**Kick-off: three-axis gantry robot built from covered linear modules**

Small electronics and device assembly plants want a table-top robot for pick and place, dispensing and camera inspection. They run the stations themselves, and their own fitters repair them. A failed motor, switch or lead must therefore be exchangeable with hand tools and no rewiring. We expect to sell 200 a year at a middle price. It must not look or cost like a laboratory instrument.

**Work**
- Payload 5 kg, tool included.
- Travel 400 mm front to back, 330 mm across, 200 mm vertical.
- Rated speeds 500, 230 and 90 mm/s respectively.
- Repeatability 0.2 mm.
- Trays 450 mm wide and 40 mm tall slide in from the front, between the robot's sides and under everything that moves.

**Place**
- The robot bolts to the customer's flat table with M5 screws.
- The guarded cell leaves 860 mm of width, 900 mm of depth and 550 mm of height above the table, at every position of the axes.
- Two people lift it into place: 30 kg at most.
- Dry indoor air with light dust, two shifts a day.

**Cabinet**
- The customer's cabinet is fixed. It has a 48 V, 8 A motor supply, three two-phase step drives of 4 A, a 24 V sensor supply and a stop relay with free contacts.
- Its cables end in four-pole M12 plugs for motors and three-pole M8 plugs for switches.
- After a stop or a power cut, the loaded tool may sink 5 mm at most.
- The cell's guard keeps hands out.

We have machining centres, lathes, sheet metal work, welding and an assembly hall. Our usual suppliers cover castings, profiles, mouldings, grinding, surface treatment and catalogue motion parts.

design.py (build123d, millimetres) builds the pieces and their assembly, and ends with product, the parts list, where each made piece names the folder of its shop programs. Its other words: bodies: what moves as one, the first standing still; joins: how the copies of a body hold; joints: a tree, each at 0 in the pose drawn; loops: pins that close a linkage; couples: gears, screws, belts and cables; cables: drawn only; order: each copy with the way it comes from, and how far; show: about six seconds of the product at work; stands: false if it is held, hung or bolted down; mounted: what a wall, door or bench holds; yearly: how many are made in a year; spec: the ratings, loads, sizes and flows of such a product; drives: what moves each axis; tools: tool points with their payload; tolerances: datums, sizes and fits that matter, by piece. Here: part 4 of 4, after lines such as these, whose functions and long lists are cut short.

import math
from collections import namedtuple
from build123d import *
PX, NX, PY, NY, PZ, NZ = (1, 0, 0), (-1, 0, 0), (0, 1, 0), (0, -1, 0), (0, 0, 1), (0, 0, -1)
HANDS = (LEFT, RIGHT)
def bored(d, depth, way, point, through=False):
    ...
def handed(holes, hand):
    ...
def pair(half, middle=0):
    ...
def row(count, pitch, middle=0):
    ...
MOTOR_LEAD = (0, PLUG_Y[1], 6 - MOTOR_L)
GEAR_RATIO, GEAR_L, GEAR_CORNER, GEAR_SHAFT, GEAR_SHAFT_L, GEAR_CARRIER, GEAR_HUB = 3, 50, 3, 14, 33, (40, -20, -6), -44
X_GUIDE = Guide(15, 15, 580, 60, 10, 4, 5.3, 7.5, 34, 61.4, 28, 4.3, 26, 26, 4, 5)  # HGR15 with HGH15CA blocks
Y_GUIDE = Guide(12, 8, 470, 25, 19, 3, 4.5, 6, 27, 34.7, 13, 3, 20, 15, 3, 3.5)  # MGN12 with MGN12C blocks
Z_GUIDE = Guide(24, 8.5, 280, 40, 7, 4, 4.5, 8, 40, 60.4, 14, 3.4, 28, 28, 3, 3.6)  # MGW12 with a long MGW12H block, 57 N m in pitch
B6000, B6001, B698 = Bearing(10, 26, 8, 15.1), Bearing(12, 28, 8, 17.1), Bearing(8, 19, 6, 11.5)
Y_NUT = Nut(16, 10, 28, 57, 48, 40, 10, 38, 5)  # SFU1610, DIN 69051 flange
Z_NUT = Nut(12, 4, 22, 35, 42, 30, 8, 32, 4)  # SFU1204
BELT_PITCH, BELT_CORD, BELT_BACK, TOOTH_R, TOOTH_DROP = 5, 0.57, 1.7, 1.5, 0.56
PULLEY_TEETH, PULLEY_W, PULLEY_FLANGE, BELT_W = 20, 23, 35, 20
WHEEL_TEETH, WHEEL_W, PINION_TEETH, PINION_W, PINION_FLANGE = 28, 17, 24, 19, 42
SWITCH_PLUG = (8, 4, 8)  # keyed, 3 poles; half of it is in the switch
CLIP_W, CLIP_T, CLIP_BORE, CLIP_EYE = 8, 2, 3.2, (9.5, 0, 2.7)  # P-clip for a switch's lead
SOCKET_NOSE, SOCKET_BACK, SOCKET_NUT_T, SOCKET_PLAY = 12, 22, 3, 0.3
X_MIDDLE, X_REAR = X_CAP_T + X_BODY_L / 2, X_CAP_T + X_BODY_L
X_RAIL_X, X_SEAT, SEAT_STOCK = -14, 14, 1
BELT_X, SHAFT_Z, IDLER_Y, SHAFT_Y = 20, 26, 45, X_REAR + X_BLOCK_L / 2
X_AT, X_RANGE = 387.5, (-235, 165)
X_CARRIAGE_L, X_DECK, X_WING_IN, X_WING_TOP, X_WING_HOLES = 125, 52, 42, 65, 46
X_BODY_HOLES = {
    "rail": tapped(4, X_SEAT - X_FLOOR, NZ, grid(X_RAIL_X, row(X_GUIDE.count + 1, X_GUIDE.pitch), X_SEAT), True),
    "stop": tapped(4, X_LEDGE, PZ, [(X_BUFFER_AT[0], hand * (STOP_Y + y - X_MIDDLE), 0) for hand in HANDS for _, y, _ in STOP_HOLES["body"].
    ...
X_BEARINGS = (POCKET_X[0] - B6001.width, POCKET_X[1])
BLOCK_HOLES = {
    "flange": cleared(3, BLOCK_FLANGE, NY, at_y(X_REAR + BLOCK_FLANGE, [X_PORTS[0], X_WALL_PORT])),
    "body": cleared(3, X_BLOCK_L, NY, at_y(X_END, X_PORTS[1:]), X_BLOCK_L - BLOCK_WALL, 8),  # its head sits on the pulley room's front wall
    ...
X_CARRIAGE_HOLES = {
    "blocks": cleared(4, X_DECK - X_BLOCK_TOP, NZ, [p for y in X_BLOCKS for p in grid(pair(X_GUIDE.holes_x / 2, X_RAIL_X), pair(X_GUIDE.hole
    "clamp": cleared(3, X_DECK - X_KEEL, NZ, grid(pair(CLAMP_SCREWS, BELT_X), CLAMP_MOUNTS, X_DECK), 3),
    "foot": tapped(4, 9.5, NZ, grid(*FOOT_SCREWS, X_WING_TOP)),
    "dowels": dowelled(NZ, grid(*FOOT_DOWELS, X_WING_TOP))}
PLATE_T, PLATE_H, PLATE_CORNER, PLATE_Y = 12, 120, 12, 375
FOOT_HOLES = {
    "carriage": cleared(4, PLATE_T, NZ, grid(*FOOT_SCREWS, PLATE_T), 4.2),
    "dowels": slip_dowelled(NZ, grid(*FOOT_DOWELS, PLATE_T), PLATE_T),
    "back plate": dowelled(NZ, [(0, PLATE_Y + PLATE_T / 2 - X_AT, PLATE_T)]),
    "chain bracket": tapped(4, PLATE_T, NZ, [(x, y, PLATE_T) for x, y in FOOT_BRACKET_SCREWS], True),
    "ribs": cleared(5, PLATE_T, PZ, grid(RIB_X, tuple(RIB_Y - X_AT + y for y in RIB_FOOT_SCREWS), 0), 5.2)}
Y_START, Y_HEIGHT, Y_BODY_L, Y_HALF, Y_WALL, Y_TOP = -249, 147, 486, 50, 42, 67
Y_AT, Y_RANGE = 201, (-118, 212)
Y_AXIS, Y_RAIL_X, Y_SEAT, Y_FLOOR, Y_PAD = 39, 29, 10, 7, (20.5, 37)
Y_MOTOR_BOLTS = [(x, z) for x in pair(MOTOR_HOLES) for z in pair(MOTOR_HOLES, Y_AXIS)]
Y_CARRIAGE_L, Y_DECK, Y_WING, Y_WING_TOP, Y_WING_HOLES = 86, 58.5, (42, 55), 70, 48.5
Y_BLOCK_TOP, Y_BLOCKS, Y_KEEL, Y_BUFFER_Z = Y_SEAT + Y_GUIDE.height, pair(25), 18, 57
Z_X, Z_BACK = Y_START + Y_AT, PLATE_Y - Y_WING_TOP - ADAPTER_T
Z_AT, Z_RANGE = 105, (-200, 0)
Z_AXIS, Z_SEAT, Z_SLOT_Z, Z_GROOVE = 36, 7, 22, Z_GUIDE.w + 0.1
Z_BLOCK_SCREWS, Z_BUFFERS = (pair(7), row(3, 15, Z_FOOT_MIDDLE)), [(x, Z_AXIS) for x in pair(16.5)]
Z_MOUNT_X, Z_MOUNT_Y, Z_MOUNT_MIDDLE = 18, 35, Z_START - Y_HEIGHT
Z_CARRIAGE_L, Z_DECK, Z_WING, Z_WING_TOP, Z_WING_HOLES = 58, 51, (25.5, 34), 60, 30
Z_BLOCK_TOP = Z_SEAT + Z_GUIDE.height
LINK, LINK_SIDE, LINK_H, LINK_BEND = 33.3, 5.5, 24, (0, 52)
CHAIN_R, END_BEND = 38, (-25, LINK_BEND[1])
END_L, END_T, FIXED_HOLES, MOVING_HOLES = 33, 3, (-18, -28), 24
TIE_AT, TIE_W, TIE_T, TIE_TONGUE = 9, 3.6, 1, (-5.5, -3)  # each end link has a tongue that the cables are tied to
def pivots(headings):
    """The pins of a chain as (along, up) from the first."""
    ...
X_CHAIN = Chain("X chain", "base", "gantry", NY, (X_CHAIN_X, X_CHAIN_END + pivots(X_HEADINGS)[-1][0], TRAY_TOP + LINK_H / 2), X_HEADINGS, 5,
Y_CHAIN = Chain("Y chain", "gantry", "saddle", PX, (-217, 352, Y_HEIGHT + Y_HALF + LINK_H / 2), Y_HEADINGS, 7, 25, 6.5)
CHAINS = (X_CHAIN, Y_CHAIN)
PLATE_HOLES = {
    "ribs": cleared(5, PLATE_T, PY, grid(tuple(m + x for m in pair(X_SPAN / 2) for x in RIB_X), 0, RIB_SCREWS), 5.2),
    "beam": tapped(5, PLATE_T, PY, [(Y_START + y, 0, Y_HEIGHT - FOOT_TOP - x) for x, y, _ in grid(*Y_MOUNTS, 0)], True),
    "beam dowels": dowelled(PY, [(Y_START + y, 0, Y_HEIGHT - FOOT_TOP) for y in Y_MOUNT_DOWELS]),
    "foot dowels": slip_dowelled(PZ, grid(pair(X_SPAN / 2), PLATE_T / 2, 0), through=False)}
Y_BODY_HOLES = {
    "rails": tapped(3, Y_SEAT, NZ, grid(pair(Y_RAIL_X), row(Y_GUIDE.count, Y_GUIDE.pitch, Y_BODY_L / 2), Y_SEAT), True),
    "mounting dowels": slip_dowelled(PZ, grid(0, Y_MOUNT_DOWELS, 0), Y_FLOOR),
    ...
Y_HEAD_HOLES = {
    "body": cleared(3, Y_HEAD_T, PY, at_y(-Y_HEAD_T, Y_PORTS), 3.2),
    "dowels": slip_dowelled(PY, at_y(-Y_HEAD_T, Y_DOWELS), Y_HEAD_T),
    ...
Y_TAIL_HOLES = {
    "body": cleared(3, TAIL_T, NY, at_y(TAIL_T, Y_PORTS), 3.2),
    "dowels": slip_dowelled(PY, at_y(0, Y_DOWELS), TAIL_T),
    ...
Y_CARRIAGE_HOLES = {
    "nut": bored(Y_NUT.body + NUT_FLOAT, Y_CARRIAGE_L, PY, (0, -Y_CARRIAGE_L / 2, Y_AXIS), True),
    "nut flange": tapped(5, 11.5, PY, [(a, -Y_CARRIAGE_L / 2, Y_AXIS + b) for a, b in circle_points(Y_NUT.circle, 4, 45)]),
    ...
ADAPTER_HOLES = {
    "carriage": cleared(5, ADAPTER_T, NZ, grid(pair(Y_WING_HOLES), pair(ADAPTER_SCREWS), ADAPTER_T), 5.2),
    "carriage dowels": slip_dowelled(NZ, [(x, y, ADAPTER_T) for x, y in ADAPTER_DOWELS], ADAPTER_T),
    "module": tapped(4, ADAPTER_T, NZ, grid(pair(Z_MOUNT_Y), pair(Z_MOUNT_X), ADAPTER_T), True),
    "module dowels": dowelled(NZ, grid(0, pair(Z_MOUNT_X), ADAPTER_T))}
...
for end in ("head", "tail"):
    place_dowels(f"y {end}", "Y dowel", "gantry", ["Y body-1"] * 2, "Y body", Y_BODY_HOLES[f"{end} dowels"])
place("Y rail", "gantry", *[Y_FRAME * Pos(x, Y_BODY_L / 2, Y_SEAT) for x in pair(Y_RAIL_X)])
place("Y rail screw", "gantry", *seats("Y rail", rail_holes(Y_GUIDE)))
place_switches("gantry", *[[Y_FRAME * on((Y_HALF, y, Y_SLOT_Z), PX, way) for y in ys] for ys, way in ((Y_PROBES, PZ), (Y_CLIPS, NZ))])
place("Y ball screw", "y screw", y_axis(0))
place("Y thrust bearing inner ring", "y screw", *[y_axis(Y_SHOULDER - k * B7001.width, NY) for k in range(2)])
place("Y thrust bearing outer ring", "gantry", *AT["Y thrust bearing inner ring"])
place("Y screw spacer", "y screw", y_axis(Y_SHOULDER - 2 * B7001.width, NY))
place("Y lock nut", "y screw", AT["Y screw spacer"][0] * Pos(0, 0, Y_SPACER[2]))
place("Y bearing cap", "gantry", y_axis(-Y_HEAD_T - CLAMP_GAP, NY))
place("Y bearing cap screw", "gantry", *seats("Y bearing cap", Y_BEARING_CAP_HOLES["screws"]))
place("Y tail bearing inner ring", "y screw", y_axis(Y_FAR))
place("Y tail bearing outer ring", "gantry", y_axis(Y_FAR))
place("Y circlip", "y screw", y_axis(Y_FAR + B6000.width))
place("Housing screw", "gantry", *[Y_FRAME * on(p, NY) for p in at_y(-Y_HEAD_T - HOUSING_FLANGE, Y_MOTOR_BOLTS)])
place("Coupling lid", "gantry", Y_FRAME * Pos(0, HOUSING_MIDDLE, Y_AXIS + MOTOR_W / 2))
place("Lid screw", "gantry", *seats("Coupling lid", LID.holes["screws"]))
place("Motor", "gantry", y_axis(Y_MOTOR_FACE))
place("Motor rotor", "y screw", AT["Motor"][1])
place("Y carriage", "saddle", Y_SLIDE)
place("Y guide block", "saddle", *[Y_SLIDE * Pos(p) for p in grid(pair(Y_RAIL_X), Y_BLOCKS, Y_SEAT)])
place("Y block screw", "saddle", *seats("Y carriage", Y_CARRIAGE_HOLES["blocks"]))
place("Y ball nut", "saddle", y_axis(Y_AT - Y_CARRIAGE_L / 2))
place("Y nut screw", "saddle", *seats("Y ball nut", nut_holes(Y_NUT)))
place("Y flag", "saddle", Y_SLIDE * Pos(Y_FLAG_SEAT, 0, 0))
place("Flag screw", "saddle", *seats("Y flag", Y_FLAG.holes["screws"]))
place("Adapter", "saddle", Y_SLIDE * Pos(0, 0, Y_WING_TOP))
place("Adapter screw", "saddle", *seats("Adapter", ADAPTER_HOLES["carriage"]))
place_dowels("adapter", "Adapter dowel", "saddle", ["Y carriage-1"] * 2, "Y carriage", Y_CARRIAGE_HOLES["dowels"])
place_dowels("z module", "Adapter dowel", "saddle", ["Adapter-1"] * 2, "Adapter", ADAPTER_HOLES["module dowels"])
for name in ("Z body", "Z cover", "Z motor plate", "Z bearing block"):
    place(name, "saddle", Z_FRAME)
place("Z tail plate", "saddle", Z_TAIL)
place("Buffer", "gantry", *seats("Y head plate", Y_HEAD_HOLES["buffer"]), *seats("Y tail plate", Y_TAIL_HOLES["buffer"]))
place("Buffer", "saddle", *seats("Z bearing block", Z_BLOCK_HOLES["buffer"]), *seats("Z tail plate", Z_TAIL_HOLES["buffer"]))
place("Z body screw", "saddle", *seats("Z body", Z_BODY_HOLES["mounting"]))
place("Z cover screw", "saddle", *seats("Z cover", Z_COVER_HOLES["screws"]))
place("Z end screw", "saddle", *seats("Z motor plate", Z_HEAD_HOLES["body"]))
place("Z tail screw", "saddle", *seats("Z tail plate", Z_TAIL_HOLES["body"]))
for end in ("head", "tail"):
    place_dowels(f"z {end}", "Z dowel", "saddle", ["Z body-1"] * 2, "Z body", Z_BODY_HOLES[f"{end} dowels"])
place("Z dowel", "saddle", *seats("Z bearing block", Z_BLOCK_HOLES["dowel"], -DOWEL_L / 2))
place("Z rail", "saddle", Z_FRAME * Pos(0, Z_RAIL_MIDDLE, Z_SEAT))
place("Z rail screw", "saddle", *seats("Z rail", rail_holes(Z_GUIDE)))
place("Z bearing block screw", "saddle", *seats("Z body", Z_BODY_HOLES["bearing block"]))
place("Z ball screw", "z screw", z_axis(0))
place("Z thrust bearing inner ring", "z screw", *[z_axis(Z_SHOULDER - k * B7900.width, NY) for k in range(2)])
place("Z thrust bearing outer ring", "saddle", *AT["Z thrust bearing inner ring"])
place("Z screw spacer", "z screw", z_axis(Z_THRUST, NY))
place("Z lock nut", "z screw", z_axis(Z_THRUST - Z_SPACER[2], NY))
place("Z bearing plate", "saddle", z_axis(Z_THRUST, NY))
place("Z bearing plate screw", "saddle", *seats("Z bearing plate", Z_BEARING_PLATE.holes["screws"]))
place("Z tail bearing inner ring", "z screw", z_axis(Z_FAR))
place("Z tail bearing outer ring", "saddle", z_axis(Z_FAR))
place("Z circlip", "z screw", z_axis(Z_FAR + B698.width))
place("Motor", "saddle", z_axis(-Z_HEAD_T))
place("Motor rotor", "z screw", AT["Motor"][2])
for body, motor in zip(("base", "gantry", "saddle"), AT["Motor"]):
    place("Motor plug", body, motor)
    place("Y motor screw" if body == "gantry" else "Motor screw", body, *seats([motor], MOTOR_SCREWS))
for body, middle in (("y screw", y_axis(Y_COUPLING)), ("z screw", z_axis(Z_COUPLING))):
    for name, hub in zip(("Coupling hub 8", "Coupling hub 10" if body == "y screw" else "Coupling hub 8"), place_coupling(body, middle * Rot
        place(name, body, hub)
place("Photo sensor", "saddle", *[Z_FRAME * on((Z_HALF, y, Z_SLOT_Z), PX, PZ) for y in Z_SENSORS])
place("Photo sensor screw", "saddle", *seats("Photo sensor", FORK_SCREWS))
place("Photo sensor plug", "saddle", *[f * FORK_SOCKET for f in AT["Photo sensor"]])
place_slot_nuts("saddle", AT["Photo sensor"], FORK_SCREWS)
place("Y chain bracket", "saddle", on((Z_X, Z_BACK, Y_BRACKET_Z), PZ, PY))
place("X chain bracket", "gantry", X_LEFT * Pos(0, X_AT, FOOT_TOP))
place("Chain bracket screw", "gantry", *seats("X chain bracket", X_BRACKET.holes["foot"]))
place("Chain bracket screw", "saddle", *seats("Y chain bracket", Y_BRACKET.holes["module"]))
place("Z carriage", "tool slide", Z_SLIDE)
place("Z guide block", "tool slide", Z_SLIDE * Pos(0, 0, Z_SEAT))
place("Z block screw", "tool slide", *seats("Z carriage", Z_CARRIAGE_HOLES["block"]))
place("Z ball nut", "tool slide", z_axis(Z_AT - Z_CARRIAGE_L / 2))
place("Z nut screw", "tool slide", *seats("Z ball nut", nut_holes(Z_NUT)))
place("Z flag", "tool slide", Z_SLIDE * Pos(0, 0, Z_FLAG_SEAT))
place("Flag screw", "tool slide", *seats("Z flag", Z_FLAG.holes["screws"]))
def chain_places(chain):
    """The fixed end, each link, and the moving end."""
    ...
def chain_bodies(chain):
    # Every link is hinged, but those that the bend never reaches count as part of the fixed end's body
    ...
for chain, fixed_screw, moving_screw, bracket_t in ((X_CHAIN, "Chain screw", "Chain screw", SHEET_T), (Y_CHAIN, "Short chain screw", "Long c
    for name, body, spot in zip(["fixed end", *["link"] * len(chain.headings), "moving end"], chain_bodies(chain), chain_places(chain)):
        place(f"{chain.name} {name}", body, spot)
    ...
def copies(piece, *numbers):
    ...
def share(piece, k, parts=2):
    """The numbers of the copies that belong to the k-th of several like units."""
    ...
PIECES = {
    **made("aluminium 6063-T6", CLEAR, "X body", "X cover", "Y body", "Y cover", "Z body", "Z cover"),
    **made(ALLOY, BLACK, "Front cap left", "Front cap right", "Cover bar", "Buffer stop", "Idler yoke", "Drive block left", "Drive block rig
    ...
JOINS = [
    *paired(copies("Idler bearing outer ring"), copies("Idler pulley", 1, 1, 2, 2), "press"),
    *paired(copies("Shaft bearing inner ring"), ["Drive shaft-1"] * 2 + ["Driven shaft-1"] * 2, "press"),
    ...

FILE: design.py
def bends(headings):
    """At each link's far pin, toward the moving end."""
    return [b - a for a, b in zip(headings, [*headings[1:], 180])]


def hinge(name, base, spot, axis):
    return {"name": name, "type": "hinge", "on": base, "moves": name, "at": list(spot.position), "axis": list(axis)}


def chain_joints(chain):
    """From the moving end's pivot back along the links; the loop closes on the last resting link, where the chain lies flat."""
    bodies, spots, bent_by = chain_bodies(chain)[1:], chain_places(chain)[1:], bends(chain.headings)
    limits = [*[LINK_BEND] * (len(bent_by) - 1), END_BEND]
    return [{**hinge(bodies[k], bodies[k + 1], spots[k + 1], -spots[k].x_axis.direction), "range": [end - bent_by[k] for end in limits[k]], "limp": True}
            for k in reversed(range(chain.resting, len(bent_by)))]


JOINTS = [
    {"name": "x", "type": "slide", "on": "base", "moves": "gantry", "at": [0, X_AT, X_SEAT + X_GUIDE.h], "axis": PY, "range": X_RANGE},
    {"name": "y", "type": "slide", "on": "gantry", "moves": "saddle", "at": list((Y_SLIDE * Pos(0, 0, Y_SEAT + Y_GUIDE.h)).position), "axis": PX, "range": Y_RANGE},
    {"name": "z", "type": "slide", "on": "saddle", "moves": "tool slide", "at": list((Z_SLIDE * Pos(0, 0, Z_SEAT + Z_GUIDE.h)).position), "axis": PZ, "range": Z_RANGE},
    # Shafts that a jaw coupling joins turn as one body: both X shafts with the cross shaft, each ball screw with its rotor
    hinge("x shaft", "base", AT["Drive shaft"][0], PX),
    hinge("x pinion", "base", X_DRIVE, PX),
    hinge("x rotor", "base", AT["Motor"][0], PX),
    hinge("left idler", "base", AT["Idler pulley"][0], PX),
    hinge("right idler", "base", AT["Idler pulley"][1], PX),
    hinge("y screw", "gantry", AT["Y thrust bearing inner ring"][1], PX),
    hinge("z screw", "saddle", AT["Z thrust bearing inner ring"][1], PZ),
    *chain_joints(X_CHAIN), *chain_joints(Y_CHAIN)]
LOOPS = [{"between": chain_bodies(c)[c.resting + 1:c.resting - 1:-1], "at": list(pin.position), "axis": list(pin.x_axis.direction)}
         for c in CHAINS for pin in [AT[f"{c.name} link"][c.resting]]]
X_TURN = -360 / (PULLEY_TEETH * BELT_PITCH)
COUPLES = [
    # The motors drive the slides; each chain of couples is listed from the slide back to its motor
    {"follows": "x shaft", "drive": "x", "ratio": X_TURN, "between": ["Drive pulley-1", "Belt clamp-1"], "belt": "X belt-1"},
    {"follows": "left idler", "drive": "x shaft", "between": ["Idler pulley-1", "Drive pulley-1"], "belt": "X belt-1"},
    {"follows": "right idler", "drive": "x shaft", "between": ["Idler pulley-2", "Drive pulley-2"], "belt": "X belt-2"},
    {"follows": "x pinion", "drive": "x shaft", "ratio": WHEEL_TEETH / PINION_TEETH, "between": ["Motor pulley-1", "Reduction wheel-1"], "belt": "Reduction belt-1"},
    {"follows": "x rotor", "drive": "x pinion", "ratio": GEAR_RATIO, "between": ["Gearbox input-1", "Gearbox output-1"], "unit": True},
    {"follows": "y screw", "drive": "y", "ratio": -360 / Y_NUT.lead, "between": ["Y ball screw-1", "Y ball nut-1"], "unit": True},
    {"follows": "z screw", "drive": "z", "ratio": -360 / Z_NUT.lead, "between": ["Z ball screw-1", "Z ball nut-1"], "unit": True}]


# ---------------------------------------------------------------- the product: tolerances
def located(seat, *patterns, size="H7", position=0.02):
    """A piece that seats on the face through seat, and whose reamed and bored holes are held to a close size and position."""
    spots = [list(spot.position) for holes in patterns for spot in down(holes, holes.depth / 2)]
    return {"general": "ISO 2768-mK", "datums": [list(seat), *spots[:2]], "features": [{"at": p, "size": size, "position": position} for p in spots]}


def with_nut(entry, holes, block_seat):
    """A carriage's nut bore, and the face that sits on its guide blocks, use under half of the nut's float."""
    bore = located(block_seat, holes["nut"], size="H9", position=0.1)["features"]
    return {**entry, "features": [*entry["features"], *bore, {"at": list(block_seat), "place": 0.05}]}


TOLERANCES = {
    "X body": located((BELT_X, 0, 0), X_BODY_HOLES["rear dowels"], X_BODY_HOLES["front dowels"], position=0.07),
    **{f"Drive block {name}": located((0, X_REAR, SHAFT_Z), handed(BLOCK_HOLES["dowels"], hand),
                                      *[bored(B6001.outside, B6001.width, (hand, 0, 0), (hand * x, SHAFT_Y, SHAFT_Z)) for x in X_BEARINGS])
       for name, hand in zip(("left", "right"), HANDS)},
    "X carriage left": located((X_WING_HOLES, 0, X_WING_TOP), X_CARRIAGE_HOLES["dowels"]),
    "X carriage right": located((X_WING_HOLES, 0, X_WING_TOP), X_CARRIAGE_HOLES["dowels"]),
    "Foot": located((X_WING_HOLES, 0, 0), FOOT_HOLES["dowels"], FOOT_HOLES["back plate"]),
    "Back plate": located((0, 0, PLATE_H / 2), PLATE_HOLES["beam dowels"], PLATE_HOLES["foot dowels"], position=0.06),
    "Y body": located((0, Y_BODY_L / 2, 0), *[Y_BODY_HOLES[f"{key} dowels"] for key in ("mounting", "head", "tail")], position=0.05),
    "Y carriage": with_nut(located((Y_WING_HOLES, -9, Y_WING_TOP), Y_CARRIAGE_HOLES["dowels"]), Y_CARRIAGE_HOLES, (Y_RAIL_X, 0, Y_BLOCK_TOP)),
    "Adapter": located((0, 0, 0), ADAPTER_HOLES["carriage dowels"], ADAPTER_HOLES["module dowels"]),
    "Y head plate": located((Y_RAIL_X, 0, Y_AXIS), Y_HEAD_HOLES["dowels"], Y_HEAD_HOLES["bearings"]),
    "Y tail plate": located((Y_RAIL_X, 0, Y_AXIS), Y_TAIL_HOLES["dowels"], Y_TAIL_HOLES["bearing"]),
    "Z body": located((0, Z_MOUNT_MIDDLE, 0), *[Z_BODY_HOLES[key] for key in ("dowels", "head dowels", "tail dowels", "bearing block dowel")], position=0.05),
    "Z motor plate": located((0, 0, Z_SEAT), Z_HEAD_HOLES["dowels"], Z_HEAD_HOLES["pilot"]),
    "Z bearing block": located((0, Z_BLOCK_SCREWS[1][0], Z_SEAT), Z_BLOCK_HOLES["dowel"], Z_BLOCK_HOLES["bearings"]),
    "Z tail plate": located((0, 0, Z_SEAT), Z_TAIL_HOLES["dowels"], Z_TAIL_HOLES["bearing"]),
    "Z carriage": with_nut(located((-Z_WING_HOLES, 6, Z_WING_TOP), Z_CARRIAGE_HOLES["tool dowel"]), Z_CARRIAGE_HOLES, (0, 0, Z_BLOCK_TOP))}


# ---------------------------------------------------------------- the product: order of assembly
def put(piece, way, travel, numbers=()):
    return {"put": copies(piece, *numbers), "from": list(way), "travel": travel}


def own_way(piece, number):
    return [round(v, 6) for v in AT[piece][number - 1].z_axis.direction]


def drive_in(piece, numbers=(), travel=45):
    """Screws, pins and rings come in along their own axis."""
    return put(piece, own_way(piece, [*numbers, 1][0]), travel, numbers)


def rail_steps(axis, blocks, screws, away):
    """Rail screws: first those that lie free, then the others with the blocks pushed away."""
    piece, spots = f"{axis} rail screw", [AT[f"{axis} guide block"][n - 1].position for n in blocks]
    covered = [n for n in screws if any((AT[piece][n - 1].position - p).length < 42 for p in spots)]
    return [drive_in(piece, [n for n in screws if n not in covered]),
            {**drive_in(piece, covered), "aside": {c: list(Vector(away) * 150) for c in copies(f"{axis} guide block", *blocks)}}]


def fit_bearing(name, number):
    return {"put": [f"{name} inner ring-{number}", f"{name} outer ring-{number}"], "from": own_way(f"{name} inner ring", number), "travel": 60}


def first(piece, number=1):
    return {"put": copies(piece, number)}


def group(name, steps, way, travel):
    return [{"group": name, "steps": steps}, {"put": [f"@{name}"], "from": list(way), "travel": travel}]


def motor_copies(number):
    return [f"{part}-{number}" for part in ("Motor", "Motor rotor", "Motor plug")]  # the plug goes in when the cables are laid


def coupling_copies(number, *hubs):
    return [f"Coupling spider-{number}", *hubs]


def press_dowels(joint):
    pins, _, spot = PINNED[joint]
    return {"put": pins, "from": [round(v, 6) for v in spot.z_axis.direction], "travel": 20}


def switch_steps(k):
    """The switches of X (0) or Y (1) and their clips, onto the nuts in the T-slot."""
    return [*[{**drive_in("Inductive limit switch", [n]), "put": [f"Inductive limit switch-{n}", f"Limit switch plug-{n}"]} for n in share("Limit switch plug", k)],
            *[drive_in(piece, share(piece, k)) for piece in ("Limit switch screw", "Cable clip", "Cable clip screw")]]


def socket_steps(name, numbers):
    return [drive_in(name, numbers, 20), drive_in(f"{name} nut", numbers, 20)]


def x_module_steps(k):
    side, one = ("left", "right")[k], [k + 1]
    inner = (HANDS[k], 0, 0)
    outer_bearing, inner_bearing = share("Shaft bearing inner ring", k)
    block = [
        first(f"Drive block {side}"), drive_in("X buffer", [k + 3]), fit_bearing("Shaft bearing", outer_bearing), put("Drive pulley", NZ, 60, one),
        put(("Drive shaft", "Driven shaft")[k], inner, 90), fit_bearing("Shaft bearing", inner_bearing),
        drive_in("X bearing cap", one), drive_in("X bearing cap screw", share("X bearing cap screw", k)), drive_in("Pulley set screw", one)]
    reduction = [
        put("Wheel key", NZ, 30), put("Reduction wheel", NX, 30), drive_in("Pulley set screw", [3]), put("Reduction case", PZ, 20), drive_in("Case screw", travel=80),
        *group("x motor", [{"put": ["Gearbox-1", "Gearbox input-1", "Gearbox output-1"]}, {"put": motor_copies(1), "from": PX, "travel": 30},
                           drive_in("Motor screw", share("Motor screw", 0), 100), drive_in("Gearbox clamp screw"), put("X motor plate", NX, 45), drive_in("Gearbox screw"),
                           put("Motor pulley", NX, 30), drive_in("Motor pulley set screw")], PX, 40),
        drive_in("Washer"), drive_in("Lock screw"),
        # From the open side, with the motor plate let down, the belt is hung over the motor pulley and pushed onto the wheel, which has no flanges.
        {"put": ["Reduction belt-1"], "in_place": "threaded"}, drive_in("Jack screw")]
    idler = [first("Idler pulley", k + 1), *[step for n in share("Idler spacer", k) for step in (fit_bearing("Idler bearing", n), drive_in("Idler spacer", [n]))],
             put("Idler yoke", NY, 40, one), put("Idler axle", inner, 50, one), put("Axle clip", PZ, 20, one)]
    cap = [*idler, put(f"Front cap {side}", NY, 20), drive_in("Tension screw", share("Tension screw", k)), put("Cover bar", PZ, 30, one),
           drive_in("Cover bar screw", share("Cover bar screw", k))]
    slide = [first(f"X carriage {side}"), put("Belt clamp", NZ, 20, one), drive_in("Belt clamp screw", share("Belt clamp screw", k))]
    flag = [put("X flag", PX, 20), drive_in("Flag screw", [1, 2])]
    motor_side = [put("Belt cover", NX, 30), drive_in("Belt cover screw"), *group("motor socket", [first("Motor socket plate"), *socket_steps("Socket", [3])], PY, 30)]
    switch_side = [*switch_steps(0), *group("switch sockets", [first("Switch socket plate"), *socket_steps("Sensor socket", [5, 6])], PX, 40)]
    return group(f"{side} x module", [
        first("X body", k + 1),
        {"put": [f"X rail-{k + 1}", *copies("X guide block", *share("X guide block", k))], "from": PZ, "travel": 40},
        *rail_steps("X", share("X guide block", k), share("X rail screw", k), NY),
        put("Slot nut", PY, 550, SLOT_NUTS[k]),
        *group(f"{side} stop", [first("Buffer stop", k + 1), drive_in("X buffer", one)], PZ, 50), drive_in("Buffer stop screw", share("Buffer stop screw", k)),
        press_dowels(f"{side} drive block"), *group(f"{side} drive end", block + (reduction if k == 0 else []), PY, 30),
        drive_in("Drive block screw", share("Drive block screw", k), 100), drive_in("Long drive block screw", one, 100),
        *group(f"{side} idler end", cap, NY, 80), drive_in("Front cap screw", share("Front cap screw", k)),
        *(motor_side if k == 0 else switch_side), drive_in("Socket plate screw", share("Socket plate screw", k)),
        *group(f"{side} carriage", slide + (flag if k == 1 else []), PZ, 50), drive_in("X block screw", share("X block screw", k)),
        {"put": copies("X belt", k + 1), "in_place": "threaded"},
        put("Belt pad", PZ, 40, share("Belt pad", k)), drive_in("Belt pad screw", share("Belt pad screw", k)),
        put(("Long bottom guard", "Bottom guard")[k], NZ, 20), drive_in("Guard screw", share("Guard screw", k)),
        press_dowels(f"{side} foot"), put("X cover", PZ, 130, one), drive_in("X cover screw", share("X cover screw", k))], PZ, 50)


def screw_steps(axis, flag_way, flag_screws, toward_motor):
    """A ball screw with its nut in the carriage, and the floating bearing on its far end."""
    return [{"put": [f"{axis} ball screw-1", f"{axis} ball nut-1"]}, put(f"{axis} carriage", -Vector(toward_motor), 350), drive_in(f"{axis} nut screw"),
            put(f"{axis} flag", flag_way, 40), drive_in("Flag screw", flag_screws), fit_bearing(f"{axis} tail bearing", 1), drive_in(f"{axis} circlip")]


SLOT_NUTS = (range(1, 5), range(5, 12), range(12, 19), range(19, 23))  # of the left X, right X, Y and Z bodies
GANTRY_STEPS = [
    first("Back plate"), put("Rib", PY, 20), drive_in("Back plate screw"),
    *[step for k, pin in enumerate(PINNED["back plate"][0])
      for step in group(f"foot {k + 1}", [first("Foot", k + 1), {**press_dowels("back plate"), "put": [pin]}], NZ, 20)],
    drive_in("Rib screw")]
Y_STEPS = [
    first("Y body"), put("Slot nut", PX, 480, SLOT_NUTS[2]),
    *[{"put": [f"Y rail-{k + 1}", *copies("Y guide block", *share("Y guide block", k))], "from": NY, "travel": 40} for k in range(2)],
    *rail_steps("Y", range(1, 5), share("Y rail screw", 0, 1), PX), *switch_steps(1), press_dowels("y head"), press_dowels("y tail"),
    *group("y screw unit", screw_steps("Y", NZ, [3, 4], NX), NY, 60), drive_in("Y block screw"),
    *group("y head", [first("Y head plate"), drive_in("Buffer", [1])], NX, 80), drive_in("Y end screw"),
    fit_bearing("Y thrust bearing", 1), fit_bearing("Y thrust bearing", 2), drive_in("Y bearing cap"), drive_in("Y bearing cap screw"),
    drive_in("Y screw spacer"), drive_in("Y lock nut"),
    *group("y tail", [first("Y tail plate"), drive_in("Buffer", [2])], PX, 40), drive_in("Y tail screw"),
    {"put": coupling_copies(3, "Coupling hub 8-1", "Coupling hub 10-5"), "from": NX, "travel": 30},
    put("Y motor housing", NX, 70),
    # Each housing screw is laid into its corner, and driven straight through the motor flange's hole.
    *[{"put": copies("Housing screw", k + 1), "path": [[-16, 0, 0], [0, 0, -x]]} for k, (x, _) in enumerate(Y_MOTOR_BOLTS)],
    {"put": motor_copies(2), "from": NX, "travel": 40}, drive_in("Y motor screw", travel=100),
    drive_in("Coupling screw", [5, 6]), drive_in("Coupling lid"), drive_in("Lid screw")]
Z_STEPS = [
    first("Z body"), put("Slot nut", PZ, 330, SLOT_NUTS[3]),
    {"put": ["Z rail-1", "Z guide block-1"], "from": NY, "travel": 40}, *rail_steps("Z", [1], share("Z rail screw", 0, 1), NZ),
    press_dowels("z head"), press_dowels("z tail"),
    *group("z screw unit", [
        *screw_steps("Z", NY, [5, 6], PZ), *group("z head", [first("Z bearing block"), drive_in("Z dowel", [3]), drive_in("Buffer", [3, 4])], PZ, 60),
        fit_bearing("Z thrust bearing", 1), fit_bearing("Z thrust bearing", 2), drive_in("Z bearing plate"), drive_in("Z bearing plate screw"),
        drive_in("Z screw spacer"), drive_in("Z lock nut"), {"put": coupling_copies(4, *copies("Coupling hub 8", 2, 3)), "from": PZ, "travel": 30}], NY, 60),
    drive_in("Z block screw"), drive_in("Z bearing block screw"),
    *group("z tail", [first("Z tail plate"), drive_in("Buffer", [5, 6])], NZ, 30), drive_in("Z tail screw", travel=30),
    put("Z motor plate", PZ, 30), drive_in("Z end screw"),
    {"put": motor_copies(3), "from": PZ, "travel": 40}, drive_in("Motor screw", share("Motor screw", 1), 100), drive_in("Coupling screw", [7, 8]),
    *[{"put": [f"Photo sensor-{n}", f"Photo sensor plug-{n}"], "from": PY, "travel": 40} for n in (1, 2)], drive_in("Photo sensor screw"),
    put("Y chain bracket", PY, 20), drive_in("Chain bracket screw", [3, 4]),
    put("Y chain moving end", NZ, 30), drive_in("Long chain screw"), drive_in("Nut", [7, 8])]
ORDER = [
    *x_module_steps(0),
    {"put": coupling_copies(1, *copies("Coupling hub 10", 1, 2)), "from": PX, "travel": 30}, put("Cross shaft", PX, 30),
    {"put": coupling_copies(2, *copies("Coupling hub 10", 3, 4)), "from": PX, "travel": 30},
    x_module_steps(1)[0], {"put": ["@right x module"], "from": PX, "travel": 30}, drive_in("Coupling screw", range(1, 5)),
    *group("tray", [first("Chain tray"), put("Socket bracket", PZ, 30), drive_in("Socket bracket screw"), drive_in("Nut", [1, 2], 9),
                    *socket_steps("Socket", [1, 2]), *socket_steps("Sensor socket", range(1, 5))], NX, 30), drive_in("Tray screw", travel=20),
    *group("gantry frame", GANTRY_STEPS, PZ, 130), drive_in("Foot screw"), press_dowels("beam"),
    put("X chain bracket", PZ, 30), drive_in("Chain bracket screw", [1, 2]),
    put("X chain fixed end", PZ, 30), drive_in("Chain screw", [1, 2]), drive_in("Nut", [3, 4], 9),
    put("X chain moving end", NZ, 30), drive_in("Chain screw", [3, 4], 25), drive_in("Nut", [5, 6]),
    *group("y module", Y_STEPS, NY, 100), drive_in("Y body screw", travel=70),
    put("Y cover", NY, 30), drive_in("Y cover screw"),
    press_dowels("adapter"), drive_in("Adapter"), drive_in("Adapter screw"), press_dowels("z module"),
    *group("z module", Z_STEPS, NY, 120), drive_in("Z body screw", travel=60),
    put("Z cover", NY, 30), drive_in("Z cover screw"),
    put("Y chain fixed end", PZ, 30), drive_in("Short chain screw"),
    *[{"put": [link], "in_place": "threaded"} for chain in CHAINS for link in copies(f"{chain.name} link")],  # each snaps onto the one before
    *[{"put": copies(f"{chain.name} cable tie"), "in_place": "tied"} for chain in CHAINS]]


# ---------------------------------------------------------------- the product: cables
def via(body, frame, point, way):
    spot = frame * on(point, way)
    return [body, list(spot.position), list(spot.z_axis.direction)]


def run(body, *points, frame=Pos()):
    return [via(body, frame, p, way) for p, way in points]


def lane(chain, x):
    """A cable's way through a chain, from the moving end to the fixed end."""
    bodies, spots = chain_bodies(chain), chain_places(chain)
    steps = [[-6, -END_L], *[[LINK / 2]] * len(chain.headings), [END_L, TIE_AT]]
    return [via(b, s, (x, y, 0), NY) for b, s, ys in reversed(list(zip(bodies, spots, steps))) for y in ys]


def to_socket(name, number):
    return run("base", ((0, 0, SOCKET_BACK), NZ), frame=AT[name][number - 1])


def switch_lead(plug, number, body):
    return run(body, ((0, 0, SWITCH_PLUG[2] / 2), PZ), frame=AT[plug][number - 1])


def clipped(body, numbers, way):
    return [via(body, AT["Cable clip"][n - 1], Vector(CLIP_EYE) + Vector(way) * y, way) for n in numbers for y in pair(CLIP_W / 2)]


def motor_lead(k, body):
    return run(body, (MOTOR_LEAD, PY), frame=AT["Motor"][k])


def behind_y_motor(x, z):
    """From the arc over the Y motor housing, down between it and the back plate, to the X chain."""
    return run("gantry", ((x + 14, PLATE_Y - 3.5, z), (-1, 0, -1.2)), ((x, PLATE_Y - 3.5, 118), NZ))


def cable(d, *stretches, finish="black rubber"):
    return {"d": d, "finish": finish, "through": [p for stretch in stretches for p in stretch]}

CABLES = [
    cable(6, motor_lead(0, "base"), run("base", ((-176, 750, 86), NZ), ((-178, 748, 54), NZ), ((-206, 748, SHAFT_Z), NX)), to_socket("Socket", 3)),
    cable(6, motor_lead(1, "gantry"), run("gantry", ((-391, 398, 119.5), NZ), ((-393, 368, 92), NY)), lane(X_CHAIN, 14), to_socket("Socket", 2)),
    cable(6, motor_lead(2, "saddle"), run("saddle", ((Z_X, 321, 466), (0, 0.2, -1)), ((Z_X - 9, 344, 365), (-0.5, 0.3, -1)), ((-85, 359, 310), NZ)), lane(Y_CHAIN, -7),
          run("gantry", ((-295, 371, 204), (-1, 0, -0.3))), behind_y_motor(-382, 160), lane(X_CHAIN, 3), to_socket("Socket", 1)),
    cable(3, switch_lead("Photo sensor plug", 1, "saddle"), run("saddle", ((-84, 334, 292), PY)), lane(Y_CHAIN, 0),
          run("gantry", ((-300, 367, 193), (-1, 0.1, -0.4))), behind_y_motor(-375.5, 158), lane(X_CHAIN, -3.5), to_socket("Sensor socket", 4)),
    cable(3, switch_lead("Photo sensor plug", 2, "saddle"),
          run("saddle", ((-94.5, 294.5, 103.5), (-0.55, 0, 1)), ((-99, 293, 125), PZ), ((-100, 290, 185), PZ), ((-84, 303, 242), (0.3, 0.5, 1)), ((-80, 330, 281), (0, 1, 0.6))), lane(Y_CHAIN, 5),
          run("gantry", ((-298, 363, 187), (-1, 0.3, -0.5)), ((-328, 371, 173), (-1, 0.1, -0.6))), behind_y_motor(-371.5, 151), lane(X_CHAIN, -7.5),
          to_socket("Sensor socket", 3), finish="light grey plastic"),
    cable(3, switch_lead("Limit switch plug", 3, "gantry"), run("gantry", ((-225, 353, 94), NX), ((-262, 353, 94), NX), ((-335, 364, 92), NX), ((-351, 364, 92), NX)),
          lane(X_CHAIN, -15.5), to_socket("Sensor socket", 1)),
    cable(3, switch_lead("Limit switch plug", 4, "gantry"), clipped("gantry", (6, 5, 4), NY), run("gantry", ((-350, 369.5, 92), NX)),
          lane(X_CHAIN, -12), to_socket("Sensor socket", 2)),
    cable(3, switch_lead("Limit switch plug", 1, "base"), clipped("base", (1, 2, 3), PY), run("base", ((353, 595, 18.5), PY)), to_socket("Sensor socket", 5)),
    cable(3, switch_lead("Limit switch plug", 2, "base"), to_socket("Sensor socket", 6))]


# ---------------------------------------------------------------- the product: show
def solved(miss, low, high):
    """Where a rising function passes zero."""
    for _ in range(30):
        middle = (low + high) / 2
        low, high = (middle, high) if miss(middle) < 0 else (low, middle)
    return middle


def rolled(chain, travel):
    """The hinges' values when the chain's moving end has gone travel along its lower run: it lies flat, bends, and runs straight to that end."""
    along, up = pivots(chain.headings)[-1]

    def headings(flat, turn):
        return [sum(min(max(math.degrees(((k + f) * LINK - flat) / CHAIN_R), 0), turn) for f in row(8, 1 / 8, 0.5)) / 8 for k in range(len(chain.headings))]

    def level(flat):
        return headings(flat, solved(lambda turn: up - pivots(headings(flat, turn))[-1][1], 170, 230))

    shape = level(solved(lambda flat: pivots(level(flat))[-1][0] - along - travel, chain.resting * LINK, (len(chain.headings) - 4) * LINK)) if travel else chain.headings
    return {f"{chain.name} {k + 1}": round(now - drawn, 3) for k, (now, drawn) in enumerate(zip(bends(shape), bends(chain.headings))) if k >= chain.resting}


def traverse(start, end, steps):
    """X and Y move together, and both chains roll."""
    shares = [(1 - math.cos(math.pi * (k + 1) / steps)) / 2 for k in range(steps)]
    spots = [[round(a + (b - a) * s, 2) for a, b in zip(start, end)] for s in shares]
    return [{"move": {"x": x, "y": y, **rolled(X_CHAIN, -x), **rolled(Y_CHAIN, y)}, "seconds": 1 / 12, "steady": True} for x, y in spots]


HOME, PICK, DROP = (0, 0), *zip(X_RANGE, Y_RANGE)
DIP = [{"move": {"z": Z_RANGE[0]}, "seconds": 0.9}, {"move": {"z": 0}, "seconds": 0.9}]

product = {
    "name": "XYZ gantry linear module robot",
    "yearly": 200,
    "pieces": PIECES,
    "bodies": MOVES_WITH,
    "joins": JOINS,
    "joints": JOINTS,
    "loops": LOOPS,
    "couples": COUPLES,
    "tolerances": TOLERANCES,
    # rated: from the motor's torque at that speed (0.92 N m at 1050 rpm, 0.7 at 1400); peak: from its 2.2 N m; 0.85 (X) or 0.9 of it reach the carriage.
    # X is geared 3.5:1, 28.6 a motor turn: the loaded gantry has 9 times the rotor's inertia, and the rated force gives it 7 m/s2.
    "drives": [{"joint": "x", "by": ["Motor-1", "Motor rotor-1"], "rated": 170, "peak": 410, "speed": 500},
               {"joint": "y", "by": ["Motor-2", "Motor rotor-2"], "rated": 395, "peak": 1200, "speed": 230},
               {"joint": "z", "by": ["Motor-3", "Motor rotor-3"], "rated": 990, "peak": 3000, "speed": 90}],
    "tools": [{"on": "Z carriage-1", "at": list((Z_SLIDE * Pos(0, 0, Z_WING_TOP)).position), "payload_kg": 5}],
    # Supplies, fuses, drivers, controller and stop relay are in the user's cabinet, and no mains reaches the robot.
    # The carriages can trap a hand, so it works inside the user's guard; that guard's switch and the stop button cut the 48 V rail.
    # Each cable is a ready-made lead: its keyed plug passes the chains, and its own socket is moulded onto the other end.
    # 48 V, 8 A, motor supply -> three step drivers of 4 A -> Socket-3 (X), Socket-2 (Y), Socket-1 (Z), 12 A a pin.
    #   cable 1: X motor; cable 2: Y motor, through the X chain; cable 3: Z motor, through both chains; each 4 x 0.5 mm2.
    # 24 V, 0.2 A, sensor supply -> Sensor socket-1 to -6 -> six normally closed switches, each to a controller input.
    #   cables 4 and 5: Z home and limit; 6 and 7: Y home and limit; 8 and 9: X home and limit; each 3 x 0.14 mm2.
    # There is no brake, encoder or fan. Without power 5.4 kg turn the Z screw back with 0.03 N m, against 0.025 N m of drag.
    # So the stop relay's normally closed contacts short each Z winding through 4.7 ohm: that brakes the slide from 90 mm/s
    # within 1 mm, and at rest about 0.07 N m of detent torque hold it.
    "cables": CABLES,
    "order": ORDER,
    "show": [*traverse(HOME, PICK, 14), *DIP, *traverse(PICK, DROP, 20), *DIP, *traverse(DROP, HOME, 14)],
    "stands": False,
    "mounted": copies("X body"),  # by the user's M5 screws and square nuts in the slots underneath
    "spec": {"grams": 24000, "volts": 48, "watts": 380, "size": [777, 762, 497]},
}
